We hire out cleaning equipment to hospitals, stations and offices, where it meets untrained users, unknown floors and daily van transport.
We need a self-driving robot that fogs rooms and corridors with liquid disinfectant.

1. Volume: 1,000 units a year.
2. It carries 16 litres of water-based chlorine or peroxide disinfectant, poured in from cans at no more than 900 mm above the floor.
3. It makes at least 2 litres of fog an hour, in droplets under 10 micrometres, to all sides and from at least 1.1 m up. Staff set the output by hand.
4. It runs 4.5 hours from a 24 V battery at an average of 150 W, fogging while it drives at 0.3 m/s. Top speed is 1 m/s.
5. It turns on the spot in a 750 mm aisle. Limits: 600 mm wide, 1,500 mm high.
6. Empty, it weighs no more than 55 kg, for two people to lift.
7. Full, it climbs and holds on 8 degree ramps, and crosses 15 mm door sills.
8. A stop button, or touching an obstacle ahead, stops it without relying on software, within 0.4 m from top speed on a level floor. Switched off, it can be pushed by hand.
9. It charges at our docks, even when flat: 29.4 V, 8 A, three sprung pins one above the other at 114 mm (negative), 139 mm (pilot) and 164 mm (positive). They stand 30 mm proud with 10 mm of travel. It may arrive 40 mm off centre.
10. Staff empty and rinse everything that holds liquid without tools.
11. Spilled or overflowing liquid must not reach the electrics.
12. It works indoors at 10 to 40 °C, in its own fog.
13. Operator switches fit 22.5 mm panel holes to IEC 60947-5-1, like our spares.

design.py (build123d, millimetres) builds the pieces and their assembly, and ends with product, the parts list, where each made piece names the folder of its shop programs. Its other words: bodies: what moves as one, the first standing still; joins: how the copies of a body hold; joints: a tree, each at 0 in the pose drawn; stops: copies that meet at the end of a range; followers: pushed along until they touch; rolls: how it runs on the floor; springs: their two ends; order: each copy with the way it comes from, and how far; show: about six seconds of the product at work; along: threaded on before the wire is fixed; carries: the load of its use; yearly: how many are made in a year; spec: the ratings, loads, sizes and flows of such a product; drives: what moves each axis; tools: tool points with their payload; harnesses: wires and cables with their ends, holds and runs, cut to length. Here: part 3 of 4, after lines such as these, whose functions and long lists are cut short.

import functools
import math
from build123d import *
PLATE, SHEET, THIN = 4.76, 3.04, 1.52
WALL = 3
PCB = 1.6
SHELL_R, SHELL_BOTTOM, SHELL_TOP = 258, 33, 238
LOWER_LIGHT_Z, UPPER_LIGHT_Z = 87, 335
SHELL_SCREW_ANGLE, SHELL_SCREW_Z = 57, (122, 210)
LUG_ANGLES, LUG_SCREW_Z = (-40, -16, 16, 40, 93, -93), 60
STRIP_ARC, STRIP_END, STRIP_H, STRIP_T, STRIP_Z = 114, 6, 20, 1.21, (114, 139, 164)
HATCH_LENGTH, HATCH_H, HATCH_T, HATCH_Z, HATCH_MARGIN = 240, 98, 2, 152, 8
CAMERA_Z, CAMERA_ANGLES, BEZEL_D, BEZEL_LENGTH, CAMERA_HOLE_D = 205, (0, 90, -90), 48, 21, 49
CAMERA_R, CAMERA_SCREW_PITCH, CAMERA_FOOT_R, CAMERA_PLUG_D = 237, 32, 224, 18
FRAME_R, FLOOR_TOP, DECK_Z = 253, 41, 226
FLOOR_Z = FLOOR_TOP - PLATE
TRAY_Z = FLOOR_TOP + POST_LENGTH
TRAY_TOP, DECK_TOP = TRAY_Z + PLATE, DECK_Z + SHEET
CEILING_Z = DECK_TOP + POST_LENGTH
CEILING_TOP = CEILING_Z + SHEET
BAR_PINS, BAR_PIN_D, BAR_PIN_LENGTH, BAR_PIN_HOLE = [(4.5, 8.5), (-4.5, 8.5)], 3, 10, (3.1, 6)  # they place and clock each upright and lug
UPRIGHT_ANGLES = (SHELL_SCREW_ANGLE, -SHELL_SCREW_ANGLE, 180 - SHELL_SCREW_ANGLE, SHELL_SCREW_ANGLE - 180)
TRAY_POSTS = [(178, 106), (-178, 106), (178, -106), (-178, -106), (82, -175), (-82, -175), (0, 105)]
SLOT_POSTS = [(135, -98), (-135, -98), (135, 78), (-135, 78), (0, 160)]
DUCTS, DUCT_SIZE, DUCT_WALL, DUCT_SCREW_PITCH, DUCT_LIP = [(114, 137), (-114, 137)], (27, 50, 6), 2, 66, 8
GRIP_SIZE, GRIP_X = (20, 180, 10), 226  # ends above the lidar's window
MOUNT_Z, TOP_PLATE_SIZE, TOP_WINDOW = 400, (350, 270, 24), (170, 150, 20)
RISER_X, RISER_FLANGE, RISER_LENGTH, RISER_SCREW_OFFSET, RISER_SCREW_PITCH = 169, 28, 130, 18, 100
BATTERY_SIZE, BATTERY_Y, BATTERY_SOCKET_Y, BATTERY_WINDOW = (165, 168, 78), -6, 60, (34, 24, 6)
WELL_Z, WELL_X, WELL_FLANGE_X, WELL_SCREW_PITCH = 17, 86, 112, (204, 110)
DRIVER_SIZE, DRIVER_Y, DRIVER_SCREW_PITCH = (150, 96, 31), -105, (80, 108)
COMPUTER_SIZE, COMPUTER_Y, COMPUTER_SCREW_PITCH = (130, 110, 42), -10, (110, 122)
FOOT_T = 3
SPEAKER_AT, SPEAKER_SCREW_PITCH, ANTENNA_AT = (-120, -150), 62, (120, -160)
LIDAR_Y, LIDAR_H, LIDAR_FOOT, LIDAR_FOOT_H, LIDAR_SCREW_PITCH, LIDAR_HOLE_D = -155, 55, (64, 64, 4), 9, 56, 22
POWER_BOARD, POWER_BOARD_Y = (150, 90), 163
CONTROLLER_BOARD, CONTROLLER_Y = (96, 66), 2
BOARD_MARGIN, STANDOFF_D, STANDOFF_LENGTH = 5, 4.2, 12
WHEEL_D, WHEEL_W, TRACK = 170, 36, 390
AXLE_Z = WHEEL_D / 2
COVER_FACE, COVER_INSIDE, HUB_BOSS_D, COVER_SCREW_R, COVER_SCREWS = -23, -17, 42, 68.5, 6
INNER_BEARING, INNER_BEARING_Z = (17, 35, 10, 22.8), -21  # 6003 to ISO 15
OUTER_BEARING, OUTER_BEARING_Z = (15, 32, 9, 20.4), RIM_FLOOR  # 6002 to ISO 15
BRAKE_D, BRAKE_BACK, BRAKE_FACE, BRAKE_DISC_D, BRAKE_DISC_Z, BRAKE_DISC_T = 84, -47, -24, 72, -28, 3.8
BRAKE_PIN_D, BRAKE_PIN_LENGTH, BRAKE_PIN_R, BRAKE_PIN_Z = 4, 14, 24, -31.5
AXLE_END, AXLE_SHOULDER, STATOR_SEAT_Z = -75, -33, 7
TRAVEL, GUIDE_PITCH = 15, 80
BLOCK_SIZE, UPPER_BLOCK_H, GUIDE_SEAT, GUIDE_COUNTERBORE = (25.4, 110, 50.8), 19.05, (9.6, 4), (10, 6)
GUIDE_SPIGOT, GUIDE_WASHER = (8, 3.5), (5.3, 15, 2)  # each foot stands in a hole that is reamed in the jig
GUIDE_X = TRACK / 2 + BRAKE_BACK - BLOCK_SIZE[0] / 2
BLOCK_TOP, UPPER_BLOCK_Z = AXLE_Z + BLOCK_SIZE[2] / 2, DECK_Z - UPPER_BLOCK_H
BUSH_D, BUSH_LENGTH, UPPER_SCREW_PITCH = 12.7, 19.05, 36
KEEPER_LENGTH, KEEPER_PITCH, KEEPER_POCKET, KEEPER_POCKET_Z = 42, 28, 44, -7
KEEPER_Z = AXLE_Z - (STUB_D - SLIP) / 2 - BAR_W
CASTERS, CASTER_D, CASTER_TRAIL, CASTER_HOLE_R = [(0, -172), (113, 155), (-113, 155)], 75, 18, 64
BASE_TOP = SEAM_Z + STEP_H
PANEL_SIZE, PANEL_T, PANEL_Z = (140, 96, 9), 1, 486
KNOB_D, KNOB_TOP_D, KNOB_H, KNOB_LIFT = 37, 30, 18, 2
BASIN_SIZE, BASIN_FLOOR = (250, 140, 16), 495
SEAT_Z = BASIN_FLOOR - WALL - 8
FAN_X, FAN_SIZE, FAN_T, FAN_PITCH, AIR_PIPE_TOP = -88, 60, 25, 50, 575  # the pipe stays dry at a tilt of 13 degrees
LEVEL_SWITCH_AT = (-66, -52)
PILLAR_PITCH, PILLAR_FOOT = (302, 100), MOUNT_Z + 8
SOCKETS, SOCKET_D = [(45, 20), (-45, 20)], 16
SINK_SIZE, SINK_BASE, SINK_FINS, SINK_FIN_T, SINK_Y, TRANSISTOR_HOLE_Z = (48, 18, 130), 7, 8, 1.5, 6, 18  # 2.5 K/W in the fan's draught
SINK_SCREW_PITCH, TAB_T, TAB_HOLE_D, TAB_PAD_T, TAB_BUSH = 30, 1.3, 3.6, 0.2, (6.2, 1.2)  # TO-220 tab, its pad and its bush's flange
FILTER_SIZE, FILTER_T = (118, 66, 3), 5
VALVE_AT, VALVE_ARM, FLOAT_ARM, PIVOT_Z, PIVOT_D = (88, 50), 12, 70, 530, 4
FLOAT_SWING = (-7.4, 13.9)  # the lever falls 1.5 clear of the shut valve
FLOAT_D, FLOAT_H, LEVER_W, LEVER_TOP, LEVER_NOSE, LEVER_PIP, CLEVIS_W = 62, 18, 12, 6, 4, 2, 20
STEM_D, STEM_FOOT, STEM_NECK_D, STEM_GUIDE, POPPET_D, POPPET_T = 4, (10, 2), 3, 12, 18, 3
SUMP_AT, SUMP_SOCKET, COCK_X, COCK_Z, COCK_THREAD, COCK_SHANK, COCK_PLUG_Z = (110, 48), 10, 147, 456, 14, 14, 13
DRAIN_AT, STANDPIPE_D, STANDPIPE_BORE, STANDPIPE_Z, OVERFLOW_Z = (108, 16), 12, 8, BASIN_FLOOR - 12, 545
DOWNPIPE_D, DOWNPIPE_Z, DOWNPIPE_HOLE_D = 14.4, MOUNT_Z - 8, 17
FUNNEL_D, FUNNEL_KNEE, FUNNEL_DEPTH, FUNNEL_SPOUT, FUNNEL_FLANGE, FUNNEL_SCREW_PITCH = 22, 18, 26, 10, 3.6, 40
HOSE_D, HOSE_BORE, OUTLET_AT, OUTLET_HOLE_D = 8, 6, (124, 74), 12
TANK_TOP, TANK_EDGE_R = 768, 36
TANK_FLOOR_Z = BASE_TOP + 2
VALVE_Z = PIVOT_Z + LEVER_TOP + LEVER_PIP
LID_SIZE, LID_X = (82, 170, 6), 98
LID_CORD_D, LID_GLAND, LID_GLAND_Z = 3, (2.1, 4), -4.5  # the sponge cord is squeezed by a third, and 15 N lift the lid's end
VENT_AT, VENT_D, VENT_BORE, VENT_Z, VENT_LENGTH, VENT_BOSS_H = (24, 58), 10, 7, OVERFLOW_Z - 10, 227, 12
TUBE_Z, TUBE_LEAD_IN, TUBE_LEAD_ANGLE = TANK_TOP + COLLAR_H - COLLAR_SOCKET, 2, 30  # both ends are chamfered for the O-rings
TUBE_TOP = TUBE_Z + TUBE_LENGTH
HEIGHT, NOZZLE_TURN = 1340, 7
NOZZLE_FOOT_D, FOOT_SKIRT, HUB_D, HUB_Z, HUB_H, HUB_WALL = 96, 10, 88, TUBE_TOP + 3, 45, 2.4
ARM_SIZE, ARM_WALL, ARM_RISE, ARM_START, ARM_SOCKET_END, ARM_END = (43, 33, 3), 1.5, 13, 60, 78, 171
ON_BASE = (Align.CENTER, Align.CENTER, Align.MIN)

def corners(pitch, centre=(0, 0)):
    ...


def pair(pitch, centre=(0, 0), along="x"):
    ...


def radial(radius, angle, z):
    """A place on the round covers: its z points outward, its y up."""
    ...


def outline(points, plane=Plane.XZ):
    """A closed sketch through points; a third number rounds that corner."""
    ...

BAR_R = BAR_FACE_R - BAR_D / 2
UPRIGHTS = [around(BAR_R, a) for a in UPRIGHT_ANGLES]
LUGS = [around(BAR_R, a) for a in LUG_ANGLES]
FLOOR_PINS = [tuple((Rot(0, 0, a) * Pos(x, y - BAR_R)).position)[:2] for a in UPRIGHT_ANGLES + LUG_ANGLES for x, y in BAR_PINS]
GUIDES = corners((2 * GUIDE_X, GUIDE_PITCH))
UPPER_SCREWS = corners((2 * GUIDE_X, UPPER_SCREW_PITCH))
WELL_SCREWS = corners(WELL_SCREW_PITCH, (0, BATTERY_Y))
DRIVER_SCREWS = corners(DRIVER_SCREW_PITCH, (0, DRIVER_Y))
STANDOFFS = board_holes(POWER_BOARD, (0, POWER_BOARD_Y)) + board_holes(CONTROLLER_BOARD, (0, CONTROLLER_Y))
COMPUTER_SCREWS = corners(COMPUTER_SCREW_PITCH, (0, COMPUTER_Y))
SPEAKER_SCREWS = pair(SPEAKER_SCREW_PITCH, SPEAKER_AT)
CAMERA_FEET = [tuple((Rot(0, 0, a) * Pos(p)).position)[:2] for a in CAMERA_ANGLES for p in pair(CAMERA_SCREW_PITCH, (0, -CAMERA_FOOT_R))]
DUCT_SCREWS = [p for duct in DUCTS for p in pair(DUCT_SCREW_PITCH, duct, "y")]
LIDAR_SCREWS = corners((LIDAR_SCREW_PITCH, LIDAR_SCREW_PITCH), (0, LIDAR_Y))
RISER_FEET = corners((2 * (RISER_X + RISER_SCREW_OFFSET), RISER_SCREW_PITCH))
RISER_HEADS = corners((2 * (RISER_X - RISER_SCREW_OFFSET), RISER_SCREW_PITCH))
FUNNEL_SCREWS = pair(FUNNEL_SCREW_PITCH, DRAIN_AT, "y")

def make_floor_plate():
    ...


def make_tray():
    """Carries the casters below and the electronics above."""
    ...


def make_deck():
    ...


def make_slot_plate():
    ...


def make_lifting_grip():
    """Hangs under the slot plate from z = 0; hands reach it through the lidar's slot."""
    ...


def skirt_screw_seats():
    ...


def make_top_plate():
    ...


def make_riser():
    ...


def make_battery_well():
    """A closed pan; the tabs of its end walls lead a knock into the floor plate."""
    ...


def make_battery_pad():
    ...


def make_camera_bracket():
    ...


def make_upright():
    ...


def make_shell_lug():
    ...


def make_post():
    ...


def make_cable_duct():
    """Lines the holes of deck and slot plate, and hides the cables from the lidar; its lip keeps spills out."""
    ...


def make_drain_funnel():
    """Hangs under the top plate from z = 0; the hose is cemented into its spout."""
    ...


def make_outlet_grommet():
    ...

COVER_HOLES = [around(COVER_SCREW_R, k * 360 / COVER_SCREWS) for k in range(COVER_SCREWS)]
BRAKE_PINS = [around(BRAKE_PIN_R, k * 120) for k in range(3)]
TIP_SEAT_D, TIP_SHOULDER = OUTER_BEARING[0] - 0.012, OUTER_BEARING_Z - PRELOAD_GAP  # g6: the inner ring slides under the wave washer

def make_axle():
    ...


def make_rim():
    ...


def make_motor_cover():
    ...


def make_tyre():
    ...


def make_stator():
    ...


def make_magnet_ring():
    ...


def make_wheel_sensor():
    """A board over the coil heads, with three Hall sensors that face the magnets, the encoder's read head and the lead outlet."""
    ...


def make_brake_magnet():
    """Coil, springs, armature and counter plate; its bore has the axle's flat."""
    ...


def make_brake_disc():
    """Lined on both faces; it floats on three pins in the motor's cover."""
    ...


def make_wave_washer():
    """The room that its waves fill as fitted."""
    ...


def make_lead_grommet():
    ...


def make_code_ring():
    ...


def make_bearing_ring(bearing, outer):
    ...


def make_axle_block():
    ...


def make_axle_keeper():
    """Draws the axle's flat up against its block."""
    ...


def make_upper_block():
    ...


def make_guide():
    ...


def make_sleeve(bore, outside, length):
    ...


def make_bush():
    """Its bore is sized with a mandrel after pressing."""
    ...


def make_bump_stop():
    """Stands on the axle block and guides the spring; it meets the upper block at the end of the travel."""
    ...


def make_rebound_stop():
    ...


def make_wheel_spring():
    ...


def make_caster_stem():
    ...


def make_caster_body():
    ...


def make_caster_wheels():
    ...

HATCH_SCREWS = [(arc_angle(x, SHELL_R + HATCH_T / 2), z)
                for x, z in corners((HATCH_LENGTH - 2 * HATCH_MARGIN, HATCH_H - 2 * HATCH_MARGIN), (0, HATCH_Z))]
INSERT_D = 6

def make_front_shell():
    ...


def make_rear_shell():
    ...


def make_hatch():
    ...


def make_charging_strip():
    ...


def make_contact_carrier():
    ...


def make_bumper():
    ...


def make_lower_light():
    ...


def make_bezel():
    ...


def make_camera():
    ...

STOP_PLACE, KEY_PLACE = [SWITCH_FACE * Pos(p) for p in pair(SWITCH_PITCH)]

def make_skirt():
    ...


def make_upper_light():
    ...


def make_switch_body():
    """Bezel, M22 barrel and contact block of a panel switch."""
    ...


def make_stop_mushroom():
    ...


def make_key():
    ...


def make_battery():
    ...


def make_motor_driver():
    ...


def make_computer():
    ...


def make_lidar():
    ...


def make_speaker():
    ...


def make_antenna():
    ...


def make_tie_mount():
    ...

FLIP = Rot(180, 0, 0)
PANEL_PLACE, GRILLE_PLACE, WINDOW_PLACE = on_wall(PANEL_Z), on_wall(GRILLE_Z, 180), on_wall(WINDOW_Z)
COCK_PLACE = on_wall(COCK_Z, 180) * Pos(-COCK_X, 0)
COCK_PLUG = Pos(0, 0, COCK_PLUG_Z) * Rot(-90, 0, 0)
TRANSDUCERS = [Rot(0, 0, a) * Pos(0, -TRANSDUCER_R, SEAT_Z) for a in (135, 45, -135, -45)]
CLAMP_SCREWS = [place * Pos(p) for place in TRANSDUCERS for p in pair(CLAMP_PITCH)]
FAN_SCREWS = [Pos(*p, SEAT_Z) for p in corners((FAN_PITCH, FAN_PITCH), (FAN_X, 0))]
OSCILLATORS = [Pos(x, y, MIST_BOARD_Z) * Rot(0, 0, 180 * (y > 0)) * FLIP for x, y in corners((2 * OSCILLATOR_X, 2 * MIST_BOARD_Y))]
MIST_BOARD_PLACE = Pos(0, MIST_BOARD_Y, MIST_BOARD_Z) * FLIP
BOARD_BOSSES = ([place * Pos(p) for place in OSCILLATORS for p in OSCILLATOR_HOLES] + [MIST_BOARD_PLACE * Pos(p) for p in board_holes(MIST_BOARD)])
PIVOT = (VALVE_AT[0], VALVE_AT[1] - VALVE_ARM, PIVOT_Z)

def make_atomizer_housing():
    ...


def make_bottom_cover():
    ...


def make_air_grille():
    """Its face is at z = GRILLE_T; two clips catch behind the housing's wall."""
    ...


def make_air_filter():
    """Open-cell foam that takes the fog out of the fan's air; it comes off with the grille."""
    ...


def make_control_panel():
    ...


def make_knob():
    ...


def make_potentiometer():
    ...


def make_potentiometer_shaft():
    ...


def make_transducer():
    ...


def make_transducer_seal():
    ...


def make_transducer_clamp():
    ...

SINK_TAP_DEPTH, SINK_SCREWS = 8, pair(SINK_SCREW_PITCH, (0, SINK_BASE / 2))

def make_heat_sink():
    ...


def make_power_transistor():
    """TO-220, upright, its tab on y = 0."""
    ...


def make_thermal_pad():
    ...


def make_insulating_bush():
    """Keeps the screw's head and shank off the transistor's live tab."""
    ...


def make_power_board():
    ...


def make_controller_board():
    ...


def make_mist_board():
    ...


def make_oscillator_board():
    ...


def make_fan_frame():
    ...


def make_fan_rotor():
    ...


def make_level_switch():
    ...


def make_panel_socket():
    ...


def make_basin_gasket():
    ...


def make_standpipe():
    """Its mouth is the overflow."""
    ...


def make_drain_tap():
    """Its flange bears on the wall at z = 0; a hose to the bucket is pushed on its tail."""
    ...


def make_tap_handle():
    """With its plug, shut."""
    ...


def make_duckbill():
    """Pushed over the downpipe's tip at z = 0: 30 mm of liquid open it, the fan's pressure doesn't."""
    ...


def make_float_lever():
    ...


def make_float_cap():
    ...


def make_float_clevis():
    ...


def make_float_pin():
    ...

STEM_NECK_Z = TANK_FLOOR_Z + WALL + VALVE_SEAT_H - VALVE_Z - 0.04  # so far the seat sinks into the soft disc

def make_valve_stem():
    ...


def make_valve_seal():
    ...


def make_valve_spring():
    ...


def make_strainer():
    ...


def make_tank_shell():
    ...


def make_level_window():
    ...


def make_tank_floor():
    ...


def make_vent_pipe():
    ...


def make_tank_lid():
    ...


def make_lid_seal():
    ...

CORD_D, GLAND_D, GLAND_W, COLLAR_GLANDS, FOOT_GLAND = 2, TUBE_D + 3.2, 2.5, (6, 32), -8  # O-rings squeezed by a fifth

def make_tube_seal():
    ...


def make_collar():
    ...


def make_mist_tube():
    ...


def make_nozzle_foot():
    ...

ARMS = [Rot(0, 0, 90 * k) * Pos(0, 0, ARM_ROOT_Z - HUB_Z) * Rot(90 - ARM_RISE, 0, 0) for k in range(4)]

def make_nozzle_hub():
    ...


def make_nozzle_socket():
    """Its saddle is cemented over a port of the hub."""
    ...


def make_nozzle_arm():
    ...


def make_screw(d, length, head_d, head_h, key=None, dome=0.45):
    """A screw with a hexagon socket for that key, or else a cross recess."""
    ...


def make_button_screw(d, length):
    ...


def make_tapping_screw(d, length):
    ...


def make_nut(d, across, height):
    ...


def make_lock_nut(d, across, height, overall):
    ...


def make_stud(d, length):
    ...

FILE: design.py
def make_pin(d, length, bore=0):
    with BuildPart() as pin:
        Cylinder(d / 2, length, align=ON_BASE)
        chamfer(pin.edges().filter_by(GeomType.CIRCLE), d / 10)
        if bore:
            Hole(bore / 2)
    return pin.part


def make_insert():
    with BuildPart() as insert:
        revolve(outline([(2, -2), (4.5, -2), (4.5, -0.04), (INSERT_D / 2 + 0.04, -0.04), (INSERT_D / 2 + 0.04, WALL - 0.1), (2, WALL - 0.1)]), Axis.Z)
    return insert.part


# Places of the copies

def upon(points, z):
    return [Pos(*p, z) for p in points]


def beneath(points, z):
    return [Pos(*p, z) * FLIP for p in points]


def lift(z):
    return Pos(0, 0, z)


def every(groups):
    return [place for places in groups.values() for place in places]


SIDES = {"left": 1, "right": -1}
WHEELS = [Location(Plane((side * TRACK / 2, 0, AXLE_Z), (0, 0, 1), (side, 0, 0))) for side in SIDES.values()]
CASTER_AXLES = [Pos(x, y + CASTER_TRAIL, CASTER_D / 2) * Rot(0, 90, 0) for x, y in CASTERS]
CAMERAS = [radial(CAMERA_R, a, CAMERA_Z) for a in CAMERA_ANGLES]
STUDS = [radial(SHELL_R + STRIP_T, 0, z) * FLIP for z in STRIP_Z]
STUD_GRIP = STRIP_T + WALL + HATCH_T + 0.03
LUG_SEAT = STUD_GRIP + 3.2  # each cable lug lies between two nuts, clear of the plastics
HATCH_PLACES = [radial(SHELL_R, 180 + a, z) for a, z in HATCH_SCREWS]
SINKS = [place * Pos(0, SINK_Y, PCB) for place in OSCILLATORS]
TAB_SEATS = [place * radial(0, 0, TRANSISTOR_HOLE_Z) for place in SINKS]
TAB_BUSHES = [place * lift(TAB_PAD_T + TAB_T) for place in TAB_SEATS]
DRIVER_PLACE, COMPUTER_PLACE = Pos(0, DRIVER_Y, TRAY_TOP), Pos(0, COMPUTER_Y, DECK_Z) * FLIP
FAN_PLACE = Pos(FAN_X, 0, SEAT_Z) * FLIP  # it blows out over its struts, which face the air pipe
NOZZLE = lift(HUB_Z) * Rot(0, 0, NOZZLE_TURN)
BATTERY_TOP = WELL_Z + THIN + BATTERY_SIZE[2]
DISC_LIFT = (BASIN_FLOOR - WALL - SEAT_Z) / 2

FRAME_SCREWS = {"floor": beneath(UPRIGHTS + LUGS + TRAY_POSTS, FLOOR_Z), "tray": upon(TRAY_POSTS, TRAY_TOP), "posts": beneath(SLOT_POSTS, DECK_Z),
                "deck": upon(UPRIGHTS + UPPER_SCREWS, DECK_TOP), "ceiling": upon(SLOT_POSTS, CEILING_TOP)}
RISER_STUDS = upon(RISER_FEET, CEILING_Z) + beneath(RISER_HEADS, MOUNT_Z)
UNIT_SCREWS = {"ducts": upon(DUCT_SCREWS, DECK_TOP + FOOT_T),
               "deck": beneath(COMPUTER_SCREWS + SPEAKER_SCREWS, DECK_Z - FOOT_T) + beneath(CAMERA_FEET, DECK_Z - THIN),
               "funnel": beneath(FUNNEL_SCREWS, MOUNT_Z - SHEET - FUNNEL_FLANGE)}
COVER_SCREW_PLACES = {"shell": [radial(SHELL_R, a, z) for a in UPRIGHT_ANGLES for z in SHELL_SCREW_Z] + [radial(SHELL_R, a, LUG_SCREW_Z) for a in LUG_ANGLES],
                      "hatch": [place * lift(HATCH_T) for place in HATCH_PLACES]}
BOARD_SCREWS = {"boards": upon(STANDOFFS, TRAY_Z + STANDOFF_LENGTH + PCB),
                "sinks": [place * Pos(*p, -PCB) * FLIP for place in SINKS for p in SINK_SCREWS], "tabs": [place * lift(TAB_BUSH[1]) for place in TAB_BUSHES]}

BOSS_SCREWS = {"cameras": [place * Pos(*p, -THIN) * FLIP for place in CAMERAS for p in pair(CAMERA_SCREW_PITCH)],
               "boards": [place * lift(PCB) for place in BOARD_BOSSES]}

# Cable tie mounts: what each sticks to, where, and the heading of its bundle
TIES = {
    "supply rear": ("Tray-1", 64, 72, 90), "supply front": ("Tray-1", 64, -5, 90),
    "left motor": ("Tray-1", 116, -104, 45), "right motor": ("Tray-1", -116, -104, -45),
    "left brake": ("Tray-1", 137, 104, -45), "right brake": ("Tray-1", -137, 104, 45),
    "charge rear": ("Tray-1", -68, 72, 90), "charge middle": ("Tray-1", -68, -5, 90), "rear light": ("Tray-1", -47, 68, 90),
    "rear cover": ("Tray-1", -90, 128, 90), "duct": ("Deck-1", 72, 152, 0),
    "charge front": ("Motor driver-1", -60, -105, 90), "bumper": ("Motor driver-1", 50, -105, 90),
    "camera 1": ("Deck-1", 38, -155, 90), "camera 2": ("Upper block-1", GUIDE_X, 16, 0), "camera 3": ("Upper block-2", -GUIDE_X, 16, 0),
    "computer": ("Deck-1", -38, 110, 90), "speaker": ("Deck-1", -82, -102, 0), "antenna": ("Deck-1", 112, -95, 90),
    "switches": ("Slot plate-1", 100, 195, 110), "power": ("Slot plate-1", 76, 62, 90), "signal": ("Slot plate-1", -95, 62, -50),
    "upper light": ("Slot plate-1", -100, 190, 70),
    **{f"transducer {n}": ("Atomizer housing-1", x, y, 45 if x * y > 0 else -45) for n, (x, y) in enumerate(corners((92, 116)), 1)},
    "oscillator": ("Atomizer housing-1", 85, 0, 90), "knob front": ("Atomizer housing-1", 0, -61, 90), "knob rear": ("Atomizer housing-1", 12, 61, 90),
    "level": ("Atomizer housing-1", -18, 61, 90),
}
TIE_FACES = {"Tray": lift(TRAY_TOP), "Motor driver": lift(TRAY_TOP + DRIVER_SIZE[2]), "Deck": lift(DECK_Z) * FLIP, "Slot plate": lift(CEILING_TOP),
             "Upper block": lift(UPPER_BLOCK_Z) * FLIP, "Atomizer housing": lift(BASIN_FLOOR - WALL) * FLIP}
TIE_MOUNTS = {name: Pos(x, y) * Rot(0, 0, turn) * TIE_FACES[on[:-2]] for name, (on, x, y, turn) in TIES.items()}


def mounts_on(*hosts):
    return [f"Tie mount-{n}" for n, tie in enumerate(TIES.values(), 1) if tie[0] in hosts]


if __name__ == "__main__":
    def copies(piece, places):
        return [place * piece for place in places]

    def on_wheels(piece, z=0):
        return [place * lift(z) * piece for place in WHEELS]

    assembly = Compound(children=[
        lift(FLOOR_Z) * make_floor_plate(),  # Floor plate-1
        Pos(0, BATTERY_Y, WELL_Z) * make_battery_well(),  # Battery well-1
        Pos(0, BATTERY_Y, WELL_Z + THIN) * make_battery(),  # Battery-1
        Pos(0, BATTERY_Y - 10, BATTERY_TOP) * make_battery_pad(),  # Battery pad-1
        *copies(make_post(), upon(TRAY_POSTS, FLOOR_TOP) + upon(SLOT_POSTS, DECK_TOP)),  # Post
        *copies(make_upright(), [Rot(0, 0, a) * Pos(0, -BAR_R, FLOOR_TOP) for a in UPRIGHT_ANGLES]),  # Upright
        *copies(make_shell_lug(), [Rot(0, 0, a) * Pos(0, -BAR_R, FLOOR_TOP) for a in LUG_ANGLES]),  # Shell lug
        *copies(make_pin(BAR_PIN_D + 0.08, BAR_PIN_LENGTH, 1.8), upon(FLOOR_PINS, FLOOR_Z)),  # Bar pin
        lift(TRAY_Z) * make_tray(),  # Tray-1
        lift(DECK_Z) * make_deck(),  # Deck-1
        lift(CEILING_Z) * make_slot_plate(),  # Slot plate-1
        *copies(make_lifting_grip(), upon(pair(2 * GRIP_X), CEILING_Z)),  # Lifting grip
        *copies(make_cable_duct(), upon(DUCTS, DECK_TOP)),  # Cable duct
        *copies(make_riser(), [Rot(0, 0, a) * Pos(RISER_X, 0, CEILING_TOP) for a in (0, 180)]),  # Riser
        lift(MOUNT_Z - SHEET) * make_top_plate(),  # Top plate-1
        Pos(*DRAIN_AT, MOUNT_Z - SHEET) * make_drain_funnel(),  # Drain funnel-1
        Pos(*OUTLET_AT, FLOOR_Z) * make_outlet_grommet(),  # Outlet grommet-1
        *on_wheels(make_axle()),  # Axle
        *on_wheels(make_stator()),  # Stator
        *on_wheels(make_wheel_sensor()),  # Wheel sensor
        *on_wheels(make_lead_grommet(), AXLE_END),  # Lead grommet
        *on_wheels(make_rim()),  # Rim
        *on_wheels(make_tyre()),  # Tyre
        *on_wheels(make_magnet_ring()),  # Magnet ring
        *on_wheels(make_motor_cover()),  # Motor cover
        *on_wheels(make_code_ring(), COVER_INSIDE),  # Code ring
        *on_wheels(make_bearing_ring(INNER_BEARING, False), INNER_BEARING_Z),  # Cover bearing inner
        *on_wheels(make_bearing_ring(INNER_BEARING, True), INNER_BEARING_Z),  # Cover bearing outer
        *on_wheels(make_bearing_ring(OUTER_BEARING, False), OUTER_BEARING_Z),  # Rim bearing inner
        *on_wheels(make_bearing_ring(OUTER_BEARING, True), OUTER_BEARING_Z),  # Rim bearing outer
        *on_wheels(make_wave_washer(), TIP_SHOULDER),  # Wave washer
        *on_wheels(make_brake_magnet()),  # Brake magnet
        *on_wheels(make_brake_disc(), BRAKE_DISC_Z),  # Brake disc
        *copies(make_pin(BRAKE_PIN_D, BRAKE_PIN_LENGTH), [wheel * place for wheel in WHEELS for place in upon(BRAKE_PINS, BRAKE_PIN_Z)]),  # Brake pin
        *copies(make_button_screw(4, 12), [wheel * place for wheel in WHEELS for place in beneath(COVER_HOLES, COVER_FACE)]),  # Motor screw
        *copies(make_axle_block(), upon(pair(2 * GUIDE_X), AXLE_Z)),  # Axle block
        *copies(make_bush(), [Pos(*p, z) for p in GUIDES for z in (BLOCK_TOP - BLOCK_SIZE[2], BLOCK_TOP - BUSH_LENGTH)]),  # Bush
        *copies(make_axle_keeper(), upon(pair(2 * GUIDE_X), KEEPER_Z)),  # Axle keeper
        *copies(make_button_screw(6, 25), beneath(corners((2 * GUIDE_X, KEEPER_PITCH)), KEEPER_Z)),  # Keeper screw
        *copies(make_guide(), upon(GUIDES, FLOOR_TOP)),  # Guide
        *copies(make_rebound_stop(), upon(GUIDES, FLOOR_TOP)),  # Rebound stop
        *copies(make_bump_stop(), upon(GUIDES, BLOCK_TOP)),  # Bump stop
        *copies(make_wheel_spring(), upon(GUIDES, BLOCK_TOP)),  # Wheel spring
        *copies(make_upper_block(), upon(pair(2 * GUIDE_X), UPPER_BLOCK_Z)),  # Upper block
        *copies(make_sleeve(*GUIDE_WASHER), beneath(GUIDES, FLOOR_Z)),  # Guide washer
        *copies(make_button_screw(5, 16), beneath(GUIDES, FLOOR_Z - GUIDE_WASHER[2]) + upon(GUIDES, DECK_Z - GUIDE_COUNTERBORE[1])),  # Guide screw
        *copies(make_caster_stem(), upon(CASTERS, TRAY_Z)),  # Caster stem
        *copies(make_caster_body(), upon(CASTERS, TRAY_Z)),  # Caster body
        *copies(make_caster_wheels(), CASTER_AXLES),  # Caster wheels
        *copies(make_lock_nut(10, 16, 8.4, 11.4), upon(CASTERS, TRAY_TOP)),  # Caster nut
        *copies(make_sleeve(3, STANDOFF_D, STANDOFF_LENGTH), upon(STANDOFFS, TRAY_Z)),  # Standoff
        Pos(0, POWER_BOARD_Y, TRAY_Z + STANDOFF_LENGTH) * make_power_board(),  # Power board-1
        Pos(0, CONTROLLER_Y, TRAY_Z + STANDOFF_LENGTH) * make_controller_board(),  # Controller board-1
        DRIVER_PLACE * make_motor_driver(),  # Motor driver-1
        COMPUTER_PLACE * make_computer(),  # Computer-1
        Pos(*SPEAKER_AT, DECK_Z) * FLIP * make_speaker(),  # Speaker-1
        Pos(*ANTENNA_AT, DECK_Z) * FLIP * make_antenna(),  # Antenna-1
        Pos(0, LIDAR_Y, DECK_TOP) * make_lidar(),  # Lidar-1
        *copies(make_camera_bracket(), [Rot(0, 0, a - 90) * Pos(CAMERA_R, 0, CAMERA_Z) for a in CAMERA_ANGLES]),  # Camera bracket
        *copies(make_camera(), CAMERAS),  # Camera
        *copies(make_bezel(), [place * lift(PCB) for place in CAMERAS]),  # Bezel
        *copies(make_tie_mount(), TIE_MOUNTS.values()),  # Tie mount
        Location() * make_front_shell(),  # Front shell-1
        Rot(0, 0, 180) * make_rear_shell(),  # Rear shell-1
        Rot(0, 0, 180) * lift(HATCH_Z) * make_hatch(),  # Hatch-1
        *copies(make_insert(), [place * lift(-WALL) for place in HATCH_PLACES]),  # Hatch insert
        *copies(make_charging_strip(), map(lift, STRIP_Z)),  # Charging strip
        lift(STRIP_Z[1]) * make_contact_carrier(),  # Contact carrier-1
        *copies(make_stud(4, 15), STUDS),  # Contact stud
        *copies(make_nut(4, 7, 3.2), [place * lift(z) for z in (STUD_GRIP, LUG_SEAT + 0.8) for place in STUDS]),  # Contact nut
        Location() * make_bumper(),  # Bumper-1
        *copies(make_lower_light(), [Rot(0, 0, a) * lift(LOWER_LIGHT_Z) for a in (0, 180)]),  # Lower light
        Location() * make_skirt(),  # Skirt-1
        lift(UPPER_LIGHT_Z) * make_upper_light(),  # Upper light-1
        STOP_PLACE * make_switch_body(),  # Stop switch-1
        STOP_PLACE * make_stop_mushroom(),  # Stop mushroom-1
        KEY_PLACE * make_switch_body(),  # Key switch-1
        KEY_PLACE * make_key(),  # Key-1
        *copies(make_nut(22, 26, 4), [place * lift(-WALL) * FLIP for place in (STOP_PLACE, KEY_PLACE)]),  # Switch nut
        Location() * make_atomizer_housing(),  # Atomizer housing-1
        Location() * make_bottom_cover(),  # Bottom cover-1
        GRILLE_PLACE * make_air_grille(),  # Air grille-1
        GRILLE_PLACE * lift(-FILTER_T) * make_air_filter(),  # Air filter-1
        PANEL_PLACE * make_control_panel(),  # Control panel-1
        PANEL_PLACE * make_potentiometer(),  # Potentiometer-1
        PANEL_PLACE * make_potentiometer_shaft(),  # Potentiometer shaft-1
        PANEL_PLACE * lift(PANEL_T) * make_nut(7, 10, 2),  # Potentiometer nut-1
        PANEL_PLACE * lift(KNOB_LIFT) * make_knob(),  # Knob-1
        *copies(make_transducer(), [place * lift(DISC_LIFT) for place in TRANSDUCERS]),  # Transducer
        *copies(make_transducer_seal(), [place * lift(DISC_LIFT) for place in TRANSDUCERS]),  # Transducer seal
        *copies(make_transducer_clamp(), [place * lift(-THIN) for place in TRANSDUCERS]),  # Transducer clamp
        *copies(make_oscillator_board(), OSCILLATORS),  # Oscillator board
        *copies(make_heat_sink(), SINKS),  # Heat sink
        *copies(make_thermal_pad(), TAB_SEATS),  # Thermal pad
        *copies(make_power_transistor(), [place * Pos(0, -TAB_PAD_T) for place in SINKS]),  # Power transistor
        *copies(make_insulating_bush(), TAB_BUSHES),  # Insulating bush
        MIST_BOARD_PLACE * make_mist_board(),  # Mist board-1
        FAN_PLACE * make_fan_frame(),  # Fan frame-1
        FAN_PLACE * make_fan_rotor(),  # Fan rotor-1
        Pos(*LEVEL_SWITCH_AT, BASIN_FLOOR) * make_level_switch(),  # Level switch-1
        Pos(*LEVEL_SWITCH_AT, BASIN_FLOOR - WALL) * FLIP * make_nut(8, 12, 4),  # Level switch nut-1
        *copies(make_panel_socket(), upon(SOCKETS[:1], MOUNT_Z)),  # Power socket
        *copies(make_panel_socket(), upon(SOCKETS[1:], MOUNT_Z)),  # Signal socket
        *copies(make_nut(SOCKET_D, 19, 3), upon(SOCKETS, MOUNT_Z + WALL)),  # Socket nut
        lift(BASE_TOP) * make_basin_gasket(),  # Basin gasket-1
        Pos(*DRAIN_AT, STANDPIPE_Z) * make_standpipe(),  # Standpipe-1
        Pos(*DRAIN_AT, DOWNPIPE_Z) * make_duckbill(),  # Duckbill-1
        COCK_PLACE * make_drain_tap(),  # Drain tap-1
        COCK_PLACE * COCK_PLUG * make_tap_handle(),  # Tap handle-1
        COCK_PLACE * lift(-WALL) * FLIP * make_nut(COCK_THREAD, 17, 4),  # Tap nut-1
        Pos(*PIVOT[:2], BASIN_FLOOR) * make_float_clevis(),  # Float clevis-1
        Pos(PIVOT) * Rot(0, -90, 0) * lift(-CLEVIS_W / 2) * make_float_pin(),  # Float pin-1
        Pos(PIVOT) * make_float_lever(),  # Float lever-1
        Pos(PIVOT) * Pos(0, -FLOAT_ARM, LEVER_TOP) * make_float_cap(),  # Float cap-1
        Pos(*VALVE_AT, VALVE_Z) * make_valve_stem(),  # Valve stem-1
        Pos(*VALVE_AT, VALVE_Z + STEM_FOOT[1]) * make_valve_spring(),  # Valve spring-1
        Pos(*VALVE_AT, VALVE_Z + STEM_NECK_Z) * make_valve_seal(),  # Valve seal-1
        Pos(*VALVE_AT, TANK_FLOOR_Z + WALL) * make_strainer(),  # Strainer-1
        Location() * make_tank_shell(),  # Tank shell-1
        Location() * make_tank_floor(),  # Tank floor-1
        Pos(*VENT_AT, VENT_Z) * make_vent_pipe(),  # Vent pipe-1
        WINDOW_PLACE * make_level_window(),  # Level window-1
        *copies(make_tank_lid(), upon(pair(2 * LID_X), TANK_TOP - WALL)),  # Tank lid
        *copies(make_lid_seal(), upon(pair(2 * LID_X), TANK_TOP - WALL + LID_GLAND_Z)),  # Lid seal
        lift(TANK_TOP) * make_collar(),  # Collar-1
        lift(TUBE_Z) * make_mist_tube(),  # Mist tube-1
        *copies(make_tube_seal(), [lift(TANK_TOP + z) for z in COLLAR_GLANDS] + [lift(TUBE_TOP + FOOT_GLAND)]),  # Tube seal
        lift(TUBE_TOP) * make_nozzle_foot(),  # Nozzle foot-1
        NOZZLE * make_nozzle_hub(),  # Nozzle hub-1
        *copies(make_nozzle_socket(), [NOZZLE * arm for arm in ARMS]),  # Nozzle socket
        *copies(make_nozzle_arm(), [NOZZLE * arm * lift(ARM_START) for arm in ARMS]),  # Nozzle arm
        *copies(make_button_screw(6, 16), every(FRAME_SCREWS)),  # Frame screw
        *copies(make_stud(5, 15), RISER_STUDS),  # Riser stud
        *copies(make_lock_nut(5, 8, 4.7, 6.2), [place * lift(2 * SHEET) for place in RISER_STUDS]),  # Riser nut
        *copies(make_button_screw(4, 6), beneath(WELL_SCREWS, FLOOR_Z - THIN)),  # Well screw
        *copies(make_button_screw(4, 8), upon(DRIVER_SCREWS, TRAY_TOP + FOOT_T)),  # Driver screw
        *copies(make_button_screw(3, 6), every(UNIT_SCREWS)),  # Unit screw
        *copies(make_screw(3, 12, 5.5, 3, 2.5, 0.1), upon(LIDAR_SCREWS, DECK_TOP + LIDAR_FOOT_H)),  # Lidar screw
        *copies(make_screw(3, 8, 5.6, 2.4, dome=0.55), skirt_screw_seats()),  # Skirt screw
        *copies(make_screw(4, 10, 8, 3.1, dome=0.55), every(COVER_SCREW_PLACES)),  # Cover screw
        *copies(make_screw(3, 8, 5.6, 2.4, dome=0.55), every(BOARD_SCREWS)),  # Board screw
        *copies(make_tapping_screw(2.9, 9.5), every(BOSS_SCREWS)),  # Boss screw
        *copies(make_tapping_screw(2.9, 8), [place * lift(-THIN) * FLIP for place in CLAMP_SCREWS]),  # Clamp screw
        *copies(make_tapping_screw(3.5, 32), [place * lift(-FAN_T) * FLIP for place in FAN_SCREWS]),  # Fan screw
        *copies(make_tapping_screw(3.5, 13), beneath(corners(PILLAR_PITCH), PILLAR_FOOT - WALL)),  # Base screw
    ])


# Bill of materials

def made(material, finish, *names):
    return {name: {"folder": name.lower().replace(" ", "_"), "material": material, "finish": finish} for name in names}


def thread(male, d, pitch, z0, z1, at=(0, 0)):
    return {"male": male, "d": d, "pitch": pitch, "from": [*at, z0], "to": [*at, z1]}


def bought(name, material, finish, grams, *threads):
    return {"bought": name, "material": material, "finish": finish, "grams": grams, **({"threads": list(threads)} if threads else {})}


WHITE, BLACK, CYAN, POWDER = "#f4f4f4 plastic", "#161616 plastic", "#19f0dc plastic", "#4c4d50 paint"
MOTOR_KIT = "frameless outrunner BLDC motor kit 128 x 20, 27 slots 30 poles, 24 V 150 W, 5 Nm at 6 A, 12 Nm peak"
ENCODER_KIT = "Hall board with 1024-line magnetic ring encoder, 5 V"
BRAKE = "spring-applied brake 84 x 23, 5 Nm, released by 24 V 12 W"
CASTER = "twin-wheel castor 75 mm, ball swivel, M10 stem, 60 kg"
STOP_BUTTON = "emergency stop button 22 mm, latching, 1 NC, 24 V 3 A"
KEY_SWITCH = "key switch 22 mm, 3 maintained positions, changeover with centre off, 24 V 5 A"  # left: brakes lifted for pushing; right: on
POTENTIOMETER = "potentiometer 10k linear, 6 mm knurled split shaft"
DRAIN_TAP = "quarter-turn PP bulkhead stopcock M14 x 1, push-in inlet for 8 mm hose, hose tail"
FAN = "fan 60 x 25 with brushless motor, 24 V 6 W, 65 m3/h, IP55"

PIECES = {
    **made("mild steel S235", POWDER, "Floor plate", "Tray", "Deck", "Slot plate", "Riser", "Top plate"),
    **made("steel DC01", POWDER, "Battery well", "Camera bracket"),
    **made("mild steel S235", "zinc steel", "Upright", "Shell lug", "Axle keeper"),
    **made("aluminium 6061-T6", "black anodised aluminium", "Post"),
    **made("aluminium 6061-T6", "aluminium", "Axle block", "Upper block"),
    **made("aluminium A356", "aluminium", "Rim", "Motor cover"),
    **made("aluminium 6063-T6", "black anodised aluminium", "Heat sink"),
    **made("steel C45", "blackened steel", "Axle"),
    **made("hardened shaft steel", "steel", "Guide"),
    **made("spring steel", "blackened steel", "Wheel spring"),
    **made("stainless steel 304", "stainless steel", "Valve spring", "Transducer clamp"),
    **made("stainless steel 316", "stainless steel", "Valve stem"),
    **made("brass C260", "nickel", "Charging strip"),
    **made("rubber NR", "black rubber", "Tyre", "Rebound stop"),
    **made("TPU", "black rubber", "Bump stop"),
    **made("silicone", "#d8d8d0 rubber", "Transducer seal", "Valve seal", "Standpipe"),
    **made("foam", "#303030 foam", "Battery pad", "Basin gasket", "Air filter"),
    **made("ABS", WHITE, "Front shell", "Rear shell", "Hatch", "Contact carrier", "Skirt", "Atomizer housing", "Bottom cover",
           "Air grille", "Knob", "Float clevis", "Nozzle foot", "Nozzle hub", "Nozzle socket", "Nozzle arm"),
    **made("ABS", "#38383a plastic", "Bezel", "Cable duct", "Drain funnel"),
    **made("PC", BLACK, "Control panel"),
    **made("PP", WHITE, "Tank shell", "Tank floor", "Vent pipe", "Collar"),
    **made("PP", "#1c1e22 plastic", "Level window"),  # smoked and translucent
    **made("PP", "#8c8c8e plastic", "Tank lid"),
    **made("PVC", WHITE, "Mist tube", "Float lever", "Float cap"),
    **made("FR4", "green", "Power board", "Controller board", "Mist board", "Oscillator board"),
    "Battery": bought("lithium-ion battery pack 7S7P of 21700 cells, 24 V 35 Ah, with 30 A BMS protection and thermistor", "PVC", "#2458a8 plastic", 4300),
    "Stator": bought(MOTOR_KIT, "steel", "copper", 1100),
    "Magnet ring": bought(MOTOR_KIT, "steel", "nickel", 330),
    "Wheel sensor": bought(ENCODER_KIT, "FR4", "#1c6b3a plastic", 5),
    "Lead grommet": bought("strain relief grommet for an 8 mm hole", "rubber EPDM", "black rubber", 0.5),
    "Code ring": bought("magnetic code ring 55 x 42 x 5", "steel", "blackened steel", 22),
    "Cover bearing inner": {"bought": "BEARING 6003"},
    "Cover bearing outer": {"bought": "BEARING 6003"},
    "Rim bearing inner": {"bought": "BEARING 6002"},
    "Rim bearing outer": {"bought": "BEARING 6002"},
    "Wave washer": bought("bearing preload wave washer 15.2 x 20, 1.8 high when free, 60 N at 1", "spring steel", "blackened steel", 0.3),
    "Brake magnet": bought(BRAKE, "steel", "zinc steel", 720),
    "Brake disc": bought(BRAKE, "aluminium", "#4a4038 plastic", 35),
    "Brake pin": {"bought": "ISO2338 4x14"},
    "Bar pin": bought("coiled spring pin 3 x 10", "spring steel", "blackened steel", 0.4),
    "Guide washer": bought("heavy washer 5.3 x 15 x 2", "steel", "zinc steel", 2.4),
    "Lifting grip": bought("self-adhesive solid rubber D-profile 20 x 10, 180 long", "rubber EPDM", "black rubber", 37),
    "Outlet grommet": bought("grommet for a 12 mm hole, 8 mm bore", "rubber EPDM", "black rubber", 1),
    "Strainer": bought("push-on strainer cap 24 mm, 0.3 mm mesh", "TPE", WHITE, 1.5),
    "Duckbill": bought("duckbill drain valve for a 14 mm pipe, opening at 3 mbar", "silicone", "#d8d8d0 rubber", 1),
    "Drain tap": bought(DRAIN_TAP, "PP", WHITE, 8, thread(True, COCK_THREAD, 1, -2, -COCK_SHANK)),
    "Tap handle": bought(DRAIN_TAP, "PP", "#8c8c8e plastic", 2),
    "Tap nut": bought("plastic panel nut M14 x 1", "PP", WHITE, 0.5, thread(False, COCK_THREAD, 1, 0, 4)),
    "Lid seal": bought("closed-cell silicone sponge cord ring 3 x 390, 50 kPa at 25% squeeze", "foam", "#d8d8d0 foam", 1),
    "Bush": bought("sintered bronze bush 3/8 x 1/2 x 3/4 in", "sintered bronze", "bronze", 7),
    "Caster stem": bought(CASTER, "steel", "zinc steel", 50, thread(True, 10, 1.5, 0, 20)),
    "Caster body": bought(CASTER, "PA6-GF30", BLACK, 130),
    "Caster wheels": bought(CASTER, "PA6", "#3a3a3c plastic", 160),
    "Motor driver": bought("dual hub servo driver 24 V, 2 x 15 A, RS-485, stop input", "aluminium", "black anodised aluminium", 430),
    "Computer": bought("fanless navigation computer 12 V 15 W with Wi-Fi", "aluminium", "aluminium", 700),
    "Speaker": bought("boxed loudspeaker 50 mm, 4 ohm 3 W", "ABS", BLACK, 55),
    "Antenna": bought("self-adhesive Wi-Fi antenna 2.4 GHz", "ABS", BLACK, 20),
    "Lidar": bought("2D time-of-flight lidar 25 m, 5 V 2 W, USB", "PC", "#9a9a9c plastic", 130),
    "Camera": bought("round USB camera module with M12 lens, 5 V 1 W", "FR4", BLACK, 18),
    "Tie mount": bought("self-adhesive cable tie mount 16 x 16", "PA6", "#e8e6dc plastic", 0.6),
    "Bumper": bought("self-adhesive safety switch edge 11 x 7, 810 long", "rubber EPDM", "#444446 rubber", 65),
    "Lower light": bought("self-adhesive LED strip in silicone 10 x 2.5, 800 long, 12 V 2 W", "silicone", CYAN, 30),
    "Upper light": bought("self-adhesive LED strip in silicone 10 x 3, 1600 long, 12 V 4 W", "silicone", CYAN, 70),
    "Stop switch": bought(STOP_BUTTON, "PA6", "#e8c414 plastic", 30, thread(True, 22, 1, -2, -14)),
    "Stop mushroom": bought(STOP_BUTTON, "PA6", "#c81e1e plastic", 10),
    "Key switch": bought(KEY_SWITCH, "zinc", "chrome", 45, thread(True, 22, 1, -2, -14)),
    "Key": bought(KEY_SWITCH, "brass", "nickel", 15),
    "Switch nut": bought("panel nut M22 x 1", "brass", "nickel", 7, thread(False, 22, 1, 0, 4)),
    "Potentiometer": bought(POTENTIOMETER, "zinc", "zinc steel", 7, thread(True, 7, 0.75, -WALL, 5)),
    "Potentiometer shaft": bought(POTENTIOMETER, "aluminium", "aluminium", 2),
    "Potentiometer nut": bought("panel nut M7 x 0.75", "brass", "nickel", 1, thread(False, 7, 0.75, 0, 2)),
    "Transducer": bought("ultrasonic piezo disc 25 mm, 1.7 MHz, glass faced, 650 ml/h", "ceramic", "#b8b8b0 plastic", 3),
    "Power transistor": bought("BU406 NPN transistor TO-220", "epoxy", BLACK, 2),
    "Thermal pad": bought("self-adhesive insulating thermal pad TO-220, 19 x 13 x 0.2", "silicone", "#9a9a9c rubber", 0.1),
    "Insulating bush": bought("insulating shoulder washer TO-220 for M3", "PPS-GF40", BLACK, 0.1),
    "Fan frame": bought(FAN, "PBT-GF30", BLACK, 40),
    "Fan rotor": bought(FAN, "PBT-GF30", BLACK, 20),
    "Level switch": bought("reed float switch M8 with sealing washer, 0.5 A", "PP", WHITE, 8, thread(True, 8, 1.25, -2, -12)),
    "Level switch nut": bought("plastic lock nut M8", "PP", WHITE, 0.4, thread(False, 8, 1.25, 0, 4)),
    "Power socket": bought("M12 power panel socket with leads, 63 V 12 A", "brass", "nickel", 20, thread(True, SOCKET_D, 1.5, 1, 10)),
    "Signal socket": bought("M12 4-pin panel socket with leads, 4 A", "brass", "nickel", 20, thread(True, SOCKET_D, 1.5, 1, 10)),
    "Socket nut": bought("panel nut M16 x 1.5", "brass", "nickel", 3, thread(False, SOCKET_D, 1.5, 0, 3)),
    "Hatch insert": bought("flanged, knurled press-in insert M4", "brass", "brass", 1.2, thread(False, 4, 0.7, -2, WALL - 0.1)),
    "Float pin": bought("hinge pin 4 x 20 A4, knurled at one end", "stainless steel 316", "stainless steel", 2),
    "Tube seal": {"bought": "ORING 63x2", "material": "rubber EPDM"},
    "Contact stud": {"bought": "STUD M4x15", "finish": "nickel"},
    "Contact nut": {"bought": "ISO4032 M4"},
    "Caster nut": {"bought": "ISO7040 M10"},
    "Riser stud": {"bought": "STUD M5x15"},
    "Riser nut": {"bought": "ISO7040 M5"},
    "Standoff": {"bought": "STANDOFF M3x12"},
    # Every machine screw in a metal thread is fitted with medium threadlocker
    "Keeper screw": {"bought": "ISO7380 M6x25"},
    "Motor screw": {"bought": "ISO7380 M4x12"},
    "Guide screw": {"bought": "ISO7380 M5x16"},
    "Frame screw": {"bought": "ISO7380 M6x16", "finish": "blackened steel"},
    "Well screw": {"bought": "ISO7380 M4x6"},
    "Driver screw": {"bought": "ISO7380 M4x8"},
    "Skirt screw": {"bought": "ISO7045 M3x8", "finish": "white paint"},
    "Unit screw": {"bought": "ISO7380 M3x6", "finish": "blackened steel"},

    "Lidar screw": {"bought": "ISO4762 M3x12", "finish": "blackened steel"},
    "Cover screw": {"bought": "ISO7045 M4x10", "finish": "white paint"},
    "Board screw": {"bought": "ISO7045 M3x8", "finish": "stainless steel"},
    "Boss screw": {"bought": "TAPPING 2.9x9.5", "finish": "stainless steel"},
    "Clamp screw": {"bought": "TAPPING 2.9x8", "finish": "stainless steel"},
    "Fan screw": {"bought": "TAPPING 3.5x32", "finish": "stainless steel"},
    "Base screw": {"bought": "TAPPING 3.5x13", "finish": "stainless steel"},
}


# Bodies, joins and joints

UP, DOWN, FRONT, BACK, ACROSS = (0, 0, 1), (0, 0, -1), (0, -1, 0), (0, 1, 0), (1, 0, 0)


def named(piece, count, batch=1):
    """Names of the batch-th run of so many copies."""
    return [f"{piece}-{(batch - 1) * count + k + 1}" for k in range(count)]


def named_in(piece, groups, key):
    keys = [k for k, places in groups.items() for _ in places]
    return [f"{piece}-{n + 1}" for n, k in enumerate(keys) if k == key]


def point(place, *offset):
    return [round(v, 3) for v in (place * Pos(*offset)).position]


def way(place, direction=UP):
    return [round(v, 5) for v in (place * Pos(direction)).position - place.position]


def hinge(name, on, at, axis, **more):
    return {"name": name, "type": "hinge", "on": on, "moves": name, "at": at, "axis": axis, **more}


def slide(name, at, axis, ends, **more):
    return {"name": name, "type": "slide", "on": "frame", "moves": name, "at": at, "axis": axis, "range": ends, **more}


BODIES = {"frame": ["Floor plate-1"], "spray knob": ["Knob-1", "Potentiometer shaft-1"], "fan": ["Fan rotor-1"],
          "float": ["Float lever-1", "Float cap-1"], "valve": ["Valve stem-1", "Valve seal-1"], "stop button": ["Stop mushroom-1"], "key": ["Key-1"],
          "drain tap": ["Tap handle-1"], "nozzle": ["Nozzle foot-1", "Nozzle hub-1", "Tube seal-3", *named("Nozzle socket", 4), *named("Nozzle arm", 4)]}
JOINTS, STOPS, SPRINGS, DRIVES, ROLLERS = [], [], [], [], []
JOINS = [
    ["Battery pad-1", "Battery-1", "glue"], ["Antenna-1", "Deck-1", "glue"], ["Bumper-1", "Front shell-1", "glue"],
    ["Lower light-1", "Front shell-1", "glue"], ["Lower light-2", "Rear shell-1", "glue"], ["Upper light-1", "Skirt-1", "glue"],
    ["Control panel-1", "Atomizer housing-1", "glue"], ["Basin gasket-1", "Atomizer housing-1", "glue"], ["Float pin-1", "Float clevis-1", "press"],
    ["Air grille-1", "Atomizer housing-1", "snap"], ["Knob-1", "Potentiometer shaft-1", "press"], ["Valve seal-1", "Valve stem-1", "snap"],
    ["Tank floor-1", "Tank shell-1", "weld"], ["Level window-1", "Tank shell-1", "weld"],  # hot gas and PP rod: rim, chimney's top, window's flange
    ["Vent pipe-1", "Tank floor-1", "weld"],  # hot gas, from below
    ["Float cap-1", "Float lever-1", "glue"], ["Float clevis-1", "Atomizer housing-1", "glue"], ["Nozzle foot-1", "Nozzle hub-1", "glue"],  # solvent cement
    *[[f"Nozzle socket-{n}", piece, "glue"] for n in (1, 2, 3, 4) for piece in ("Nozzle hub-1", f"Nozzle arm-{n}")],  # solvent cement
    ["Bottom cover-1", "Top plate-1", "rests"], ["Tank shell-1", "Atomizer housing-1", "rests"],
    *[[f"Lid seal-{n}", piece, "press"] for n in (1, 2) for piece in (f"Tank lid-{n}", "Tank shell-1")],
    ["Collar-1", "Tank floor-1", "snap"], ["Tube seal-3", "Nozzle foot-1", "press"],
    *[[seal, piece, "press"] for seal in named("Tube seal", 2) for piece in ("Collar-1", "Mist tube-1")],
    ["Air filter-1", "Air grille-1", "glue"], ["Standpipe-1", "Atomizer housing-1", "press"], ["Strainer-1", "Tank floor-1", "press"],
    ["Duckbill-1", "Atomizer housing-1", "press"], ["Outlet grommet-1", "Floor plate-1", "press"],
    *[[pin, "Floor plate-1", "press"] for pin in named("Bar pin", len(FLOOR_PINS))],
    *[[grip, "Slot plate-1", "glue"] for grip in named("Lifting grip", 2)],
    *[[standoff, "Tray-1", "press"] for standoff in named("Standoff", len(STANDOFFS))],
    *[[stud, plate, "press"] for n, plate in enumerate(("Slot plate-1", "Top plate-1"), 1) for stud in named("Riser stud", 4, n)],
    *[[insert, "Rear shell-1", "press"] for insert in named("Hatch insert", 4)],
    *[[f"Contact stud-{n}", f"Charging strip-{n}", "press"] for n in (1, 2, 3)],
    *[[f"Power transistor-{n}", f"Oscillator board-{n}", "solder"] for n in (1, 2, 3, 4)],
    *[[f"Thermal pad-{n}", f"Heat sink-{n}", "glue"] for n in (1, 2, 3, 4)],
    *[[f"Tie mount-{n}", tie[0], "glue"] for n, tie in enumerate(TIES.values(), 1)],
]

for n, (side, sign) in enumerate(SIDES.items(), 1):
    carrier, wheel = f"{side} suspension", f"{side} wheel"
    BODIES[carrier] = ([f"{p}-{n}" for p in ("Axle block", "Axle keeper", "Axle", "Stator", "Wheel sensor", "Lead grommet", "Cover bearing inner", "Rim bearing inner",
                                              "Wave washer", "Brake magnet")] + named("Bush", 4, n) + named("Keeper screw", 2, n) + named("Bump stop", 2, n))
    BODIES[wheel] = ([f"{p}-{n}" for p in ("Rim", "Tyre", "Magnet ring", "Motor cover", "Code ring", "Cover bearing outer", "Rim bearing outer", "Brake disc")]
                     + named("Motor screw", COVER_SCREWS, n) + named("Brake pin", len(BRAKE_PINS), n))
    JOINTS += [slide(carrier, (sign * GUIDE_X, 0, AXLE_Z), UP, (-TRAVEL, TRAVEL)),  # it droops into dips of the floor
               hinge(wheel, carrier, (sign * TRACK / 2, 0, AXLE_Z), ACROSS)]
    STOPS += [{"joint": carrier, "at": -TRAVEL, "between": [f"Axle block-{n}", f"Rebound stop-{2 * n}"]},
              {"joint": carrier, "at": TRAVEL, "between": [f"Bump stop-{2 * n}", f"Upper block-{n}"]}]
    SPRINGS += [{"copy": spring, "from": ["frame", (*p, UPPER_BLOCK_Z)], "to": [carrier, (*p, BLOCK_TOP)]}
                for spring, p in zip(named("Wheel spring", 2, n), GUIDES[2 * n - 2:])]
    DRIVES.append({"joint": wheel, "by": [f"Stator-{n}", f"Magnet ring-{n}"], "rated": 5, "peak": 12, "brake": True,
                   "speed": 675})  # 1 m/s; it sprays at 0.3
    ROLLERS.append([wheel, f"Tyre-{n}"])
    JOINS += [[f"{a}-{n}", f"{b}-{n}", how] for a, b, how in (
        ("Stator", "Axle", "glue"), ("Wheel sensor", "Stator", "glue"), ("Magnet ring", "Rim", "glue"), ("Tyre", "Rim", "overmould"),
        ("Code ring", "Motor cover", "glue"), ("Brake magnet", "Axle", "glue"), ("Cover bearing inner", "Axle", "press"),
        ("Cover bearing outer", "Motor cover", "press"), ("Rim bearing outer", "Rim", "press"), ("Lead grommet", "Axle", "press"))]
    JOINS += [[bush, f"Axle block-{n}", "press"] for bush in named("Bush", 4, n)]
    JOINS += [[pin, f"Motor cover-{n}", "press"] for pin in named("Brake pin", len(BRAKE_PINS), n)]
    JOINS += [[stop, "Floor plate-1", "glue"] for stop in named("Rebound stop", 2, n)]
    JOINS += [[stop, f"Axle block-{n}", "rests"] for stop in named("Bump stop", 2, n)]

for n, (name, (x, y)) in enumerate(zip(("front caster", "left caster", "right caster"), CASTERS), 1):
    BODIES[f"{name} swivel"], BODIES[f"{name} wheel"] = [f"Caster body-{n}"], [f"Caster wheels-{n}"]
    JOINTS += [hinge(f"{name} swivel", "frame", (x, y, TRAY_Z - 20), UP), hinge(f"{name} wheel", f"{name} swivel", point(CASTER_AXLES[n - 1]), ACROSS)]
    ROLLERS.append([f"{name} wheel", f"Caster wheels-{n}"])

SWIVELS = [name for name in BODIES if name.endswith("swivel")]
JOINTS += [
    hinge("spray knob", "frame", point(PANEL_PLACE), way(PANEL_PLACE, DOWN), range=(-225, 45), holds_by=["Potentiometer-1", "Potentiometer shaft-1"]),
    hinge("nozzle", "frame", (0, 0, TUBE_TOP + FOOT_GLAND), UP, lifts_off=True, holds_by=["Tube seal-3", "Mist tube-1"]),
    hinge("fan", "frame", point(FAN_PLACE, 0, 0, FAN_T / 2), way(FAN_PLACE)),
    hinge("float", "frame", PIVOT, ACROSS, range=FLOAT_SWING, holds_by="load"),
    slide("valve", (*VALVE_AT, TANK_FLOOR_Z), UP, (0, 3)),
    slide("stop button", point(STOP_PLACE), way(STOP_PLACE, DOWN), (0, 4), holds_by=["Stop switch-1", "Stop mushroom-1"]),
    hinge("drain tap", "frame", point(COCK_PLACE * COCK_PLUG), way(COCK_PLACE * COCK_PLUG), range=(0, 90), holds_by=["Drain tap-1", "Tap handle-1"]),
    hinge("key", "frame", point(KEY_PLACE), way(KEY_PLACE, DOWN), range=(-90, 90), holds_by=["Key switch-1", "Key-1"]),
]
STOPS += [{"joint": "float", "at": FLOAT_SWING[0], "between": ["Float cap-1", "Tank floor-1"]},
          {"joint": "float", "at": FLOAT_SWING[1], "between": ["Float lever-1", "Atomizer housing-1"]}]
SPRINGS.append({"copy": "Valve spring-1", "from": ["frame", (*VALVE_AT, TANK_FLOOR_Z)], "to": ["valve", (*VALVE_AT, VALVE_Z + STEM_FOOT[1])]})
DRIVES.append({"joint": "fan", "by": ["Fan frame-1", "Fan rotor-1"], "rated": 0.004, "peak": 0.008, "speed": 54000})


# Order of assembly

def step(names, direction=UP, travel=40):
    return {"put": [names] if isinstance(names, str) else names, "from": direction, "travel": travel}


def group(name, first, *steps):
    return {"group": name, "steps": [{"put": [first]}, *steps]}


def one_by_one(names, places, direction=UP, travel=20):
    return [step(name, way(place, direction), travel) for name, place in zip(names, places)]


def drive_unit(n, sign):
    out, back, bushes = (sign, 0, 0), (-sign, 0, 0), named("Bush", 4, n)
    return [
        group(f"stator {n}", f"Axle-{n}", step(f"Stator-{n}", out, 50), step(f"Wheel sensor-{n}", back, 70), step(f"Lead grommet-{n}", back),
              step(f"Wave washer-{n}", out)),
        group(f"cover {n}", f"Motor cover-{n}", step(named("Brake pin", len(BRAKE_PINS), n), back),
              step([f"Cover bearing inner-{n}", f"Cover bearing outer-{n}"], out), step(f"Code ring-{n}", out)),
        group(f"motor {n}", f"Rim-{n}", {"put": [f"Tyre-{n}"], "in_place": "poured"}, step(f"Magnet ring-{n}", back),
              step([f"Rim bearing inner-{n}", f"Rim bearing outer-{n}"], back, 60), step(f"@stator {n}", back, 60), step(f"@cover {n}", back, 70),
              step(named("Motor screw", COVER_SCREWS, n), back), step([f"Brake magnet-{n}", f"Brake disc-{n}"], back, 60)),
        group(f"block {n}", f"Axle block-{n}", step(bushes[::2], DOWN), step(bushes[1::2])), step(f"@block {n}", UP, 180),
    ]


def camera_unit(n, place):
    return group(f"camera {n}", f"Bezel-{n}", step(f"Camera-{n}", way(place, DOWN)))


def oscillator_unit(n, place):
    return group(f"oscillator {n}", f"Oscillator board-{n}", step(f"Heat sink-{n}", DOWN), step(named_in("Board screw", BOARD_SCREWS, "sinks")[2 * n - 2:2 * n]),
                 step(f"Thermal pad-{n}", way(place, FRONT)), step(f"Power transistor-{n}", DOWN, 50), step(f"Insulating bush-{n}", way(place, FRONT)),
                 step(named_in("Board screw", BOARD_SCREWS, "tabs")[n - 1], way(place, FRONT)))


def cover_screws(key):
    return one_by_one(named_in("Cover screw", COVER_SCREW_PLACES, key), COVER_SCREW_PLACES[key])


POSTS = named("Post", len(TRAY_POSTS + SLOT_POSTS))
BARS = zip(named("Upright", len(UPRIGHTS)) + named("Shell lug", len(LUGS)) + POSTS, named_in("Frame screw", FRAME_SCREWS, "floor"))
ORDER = [
    {"put": ["Floor plate-1"]},
    step(named("Bar pin", len(FLOOR_PINS)) + ["Outlet grommet-1"]), step("Battery well-1", DOWN), step(named("Well screw", 4), DOWN),
    *[s for bar, screw in BARS for s in (step(bar), step(screw, DOWN))],
    *[s for n in (1, 2, 3, 4) for s in (step(f"Guide-{n}"), step(f"Guide washer-{n}", DOWN), step(f"Guide screw-{n}", DOWN))],
    step(named("Rebound stop", 4), UP, 200),
    *drive_unit(1, 1), *drive_unit(2, -1),
    step(named("Bump stop", 4), UP, 110), step(named("Wheel spring", 4), UP, 120),
    *[s for n in (1, 2) for s in (group(f"head {n}", f"Upper block-{n}", step(mounts_on(f"Upper block-{n}"), DOWN)), step(f"@head {n}", UP, 100))],
    step(named("Guide screw", 4, 2)),
    step("@motor 1", DOWN, WHEEL_D), step("@motor 2", DOWN, WHEEL_D),
    step(named("Axle keeper", 2), DOWN, 70), step(named("Keeper screw", 4), DOWN, 80),
    step("Battery-1", UP, 220), step("Battery pad-1", UP, 140),
    group("tray", "Tray-1", step(named("Standoff", len(STANDOFFS)), DOWN),
          *[step([f"Caster {part}-{n}" for part in ("stem", "body", "wheels")], DOWN) for n in (1, 2, 3)], step(named("Caster nut", 3))),
    step("@tray", UP, 240), step(named_in("Frame screw", FRAME_SCREWS, "tray")),
    step(["Power board-1", "Controller board-1", "Motor driver-1"], UP, 130),
    step(named_in("Board screw", BOARD_SCREWS, "boards") + named("Driver screw", 4)),
    step(mounts_on("Tray-1", "Motor driver-1"), UP, 130),
    *[camera_unit(n, place) for n, place in enumerate(CAMERAS, 1)],
    group("deck", "Deck-1", step(POSTS[len(TRAY_POSTS):] + named("Cable duct", 2) + ["Lidar-1"]),
          step(named_in("Unit screw", UNIT_SCREWS, "ducts") + named("Lidar screw", 4)), step(named_in("Frame screw", FRAME_SCREWS, "posts"), DOWN),
          step(named("Camera bracket", 3) + ["Computer-1", "Speaker-1", "Antenna-1"], DOWN), step(named_in("Unit screw", UNIT_SCREWS, "deck"), DOWN),
          *one_by_one([f"@camera {n}" for n in (1, 2, 3)], CAMERAS),
          *one_by_one(named_in("Boss screw", BOSS_SCREWS, "cameras"), BOSS_SCREWS["cameras"]), step(mounts_on("Deck-1"), DOWN)),
    step("@deck", UP, 100), step(named_in("Frame screw", FRAME_SCREWS, "deck")),
    group("ceiling", "Slot plate-1", step(named("Riser stud", 4), DOWN), step(named("Lifting grip", 2), DOWN)),
    step("@ceiling"), step(named_in("Frame screw", FRAME_SCREWS, "ceiling")), step(mounts_on("Slot plate-1")),
    group("top frame", "Top plate-1", step(named("Riser stud", 4, 2)), step(named("Riser", 2), DOWN), step(named("Riser nut", 4, 2), DOWN),
          step("Drain funnel-1", DOWN), step(named_in("Unit screw", UNIT_SCREWS, "funnel"), DOWN)),
    step("@top frame", UP, 120), step(named("Riser nut", 4)),
    *[group(f"contact {n}", f"Charging strip-{n}", step(f"Contact stud-{n}", FRONT)) for n in (1, 2, 3)],
    group("front cover", "Front shell-1", *[step(f"@contact {n}", FRONT) for n in (1, 2, 3)], step("Contact carrier-1", BACK, 260),
          *[step(named("Contact nut", 3, n), BACK, 260) for n in (1, 2)], step(["Lower light-1", "Bumper-1"], FRONT, 270)),
    group("rear cover", "Rear shell-1", *one_by_one(named("Hatch insert", 4), HATCH_PLACES, DOWN), step("Lower light-2", BACK, 270)),
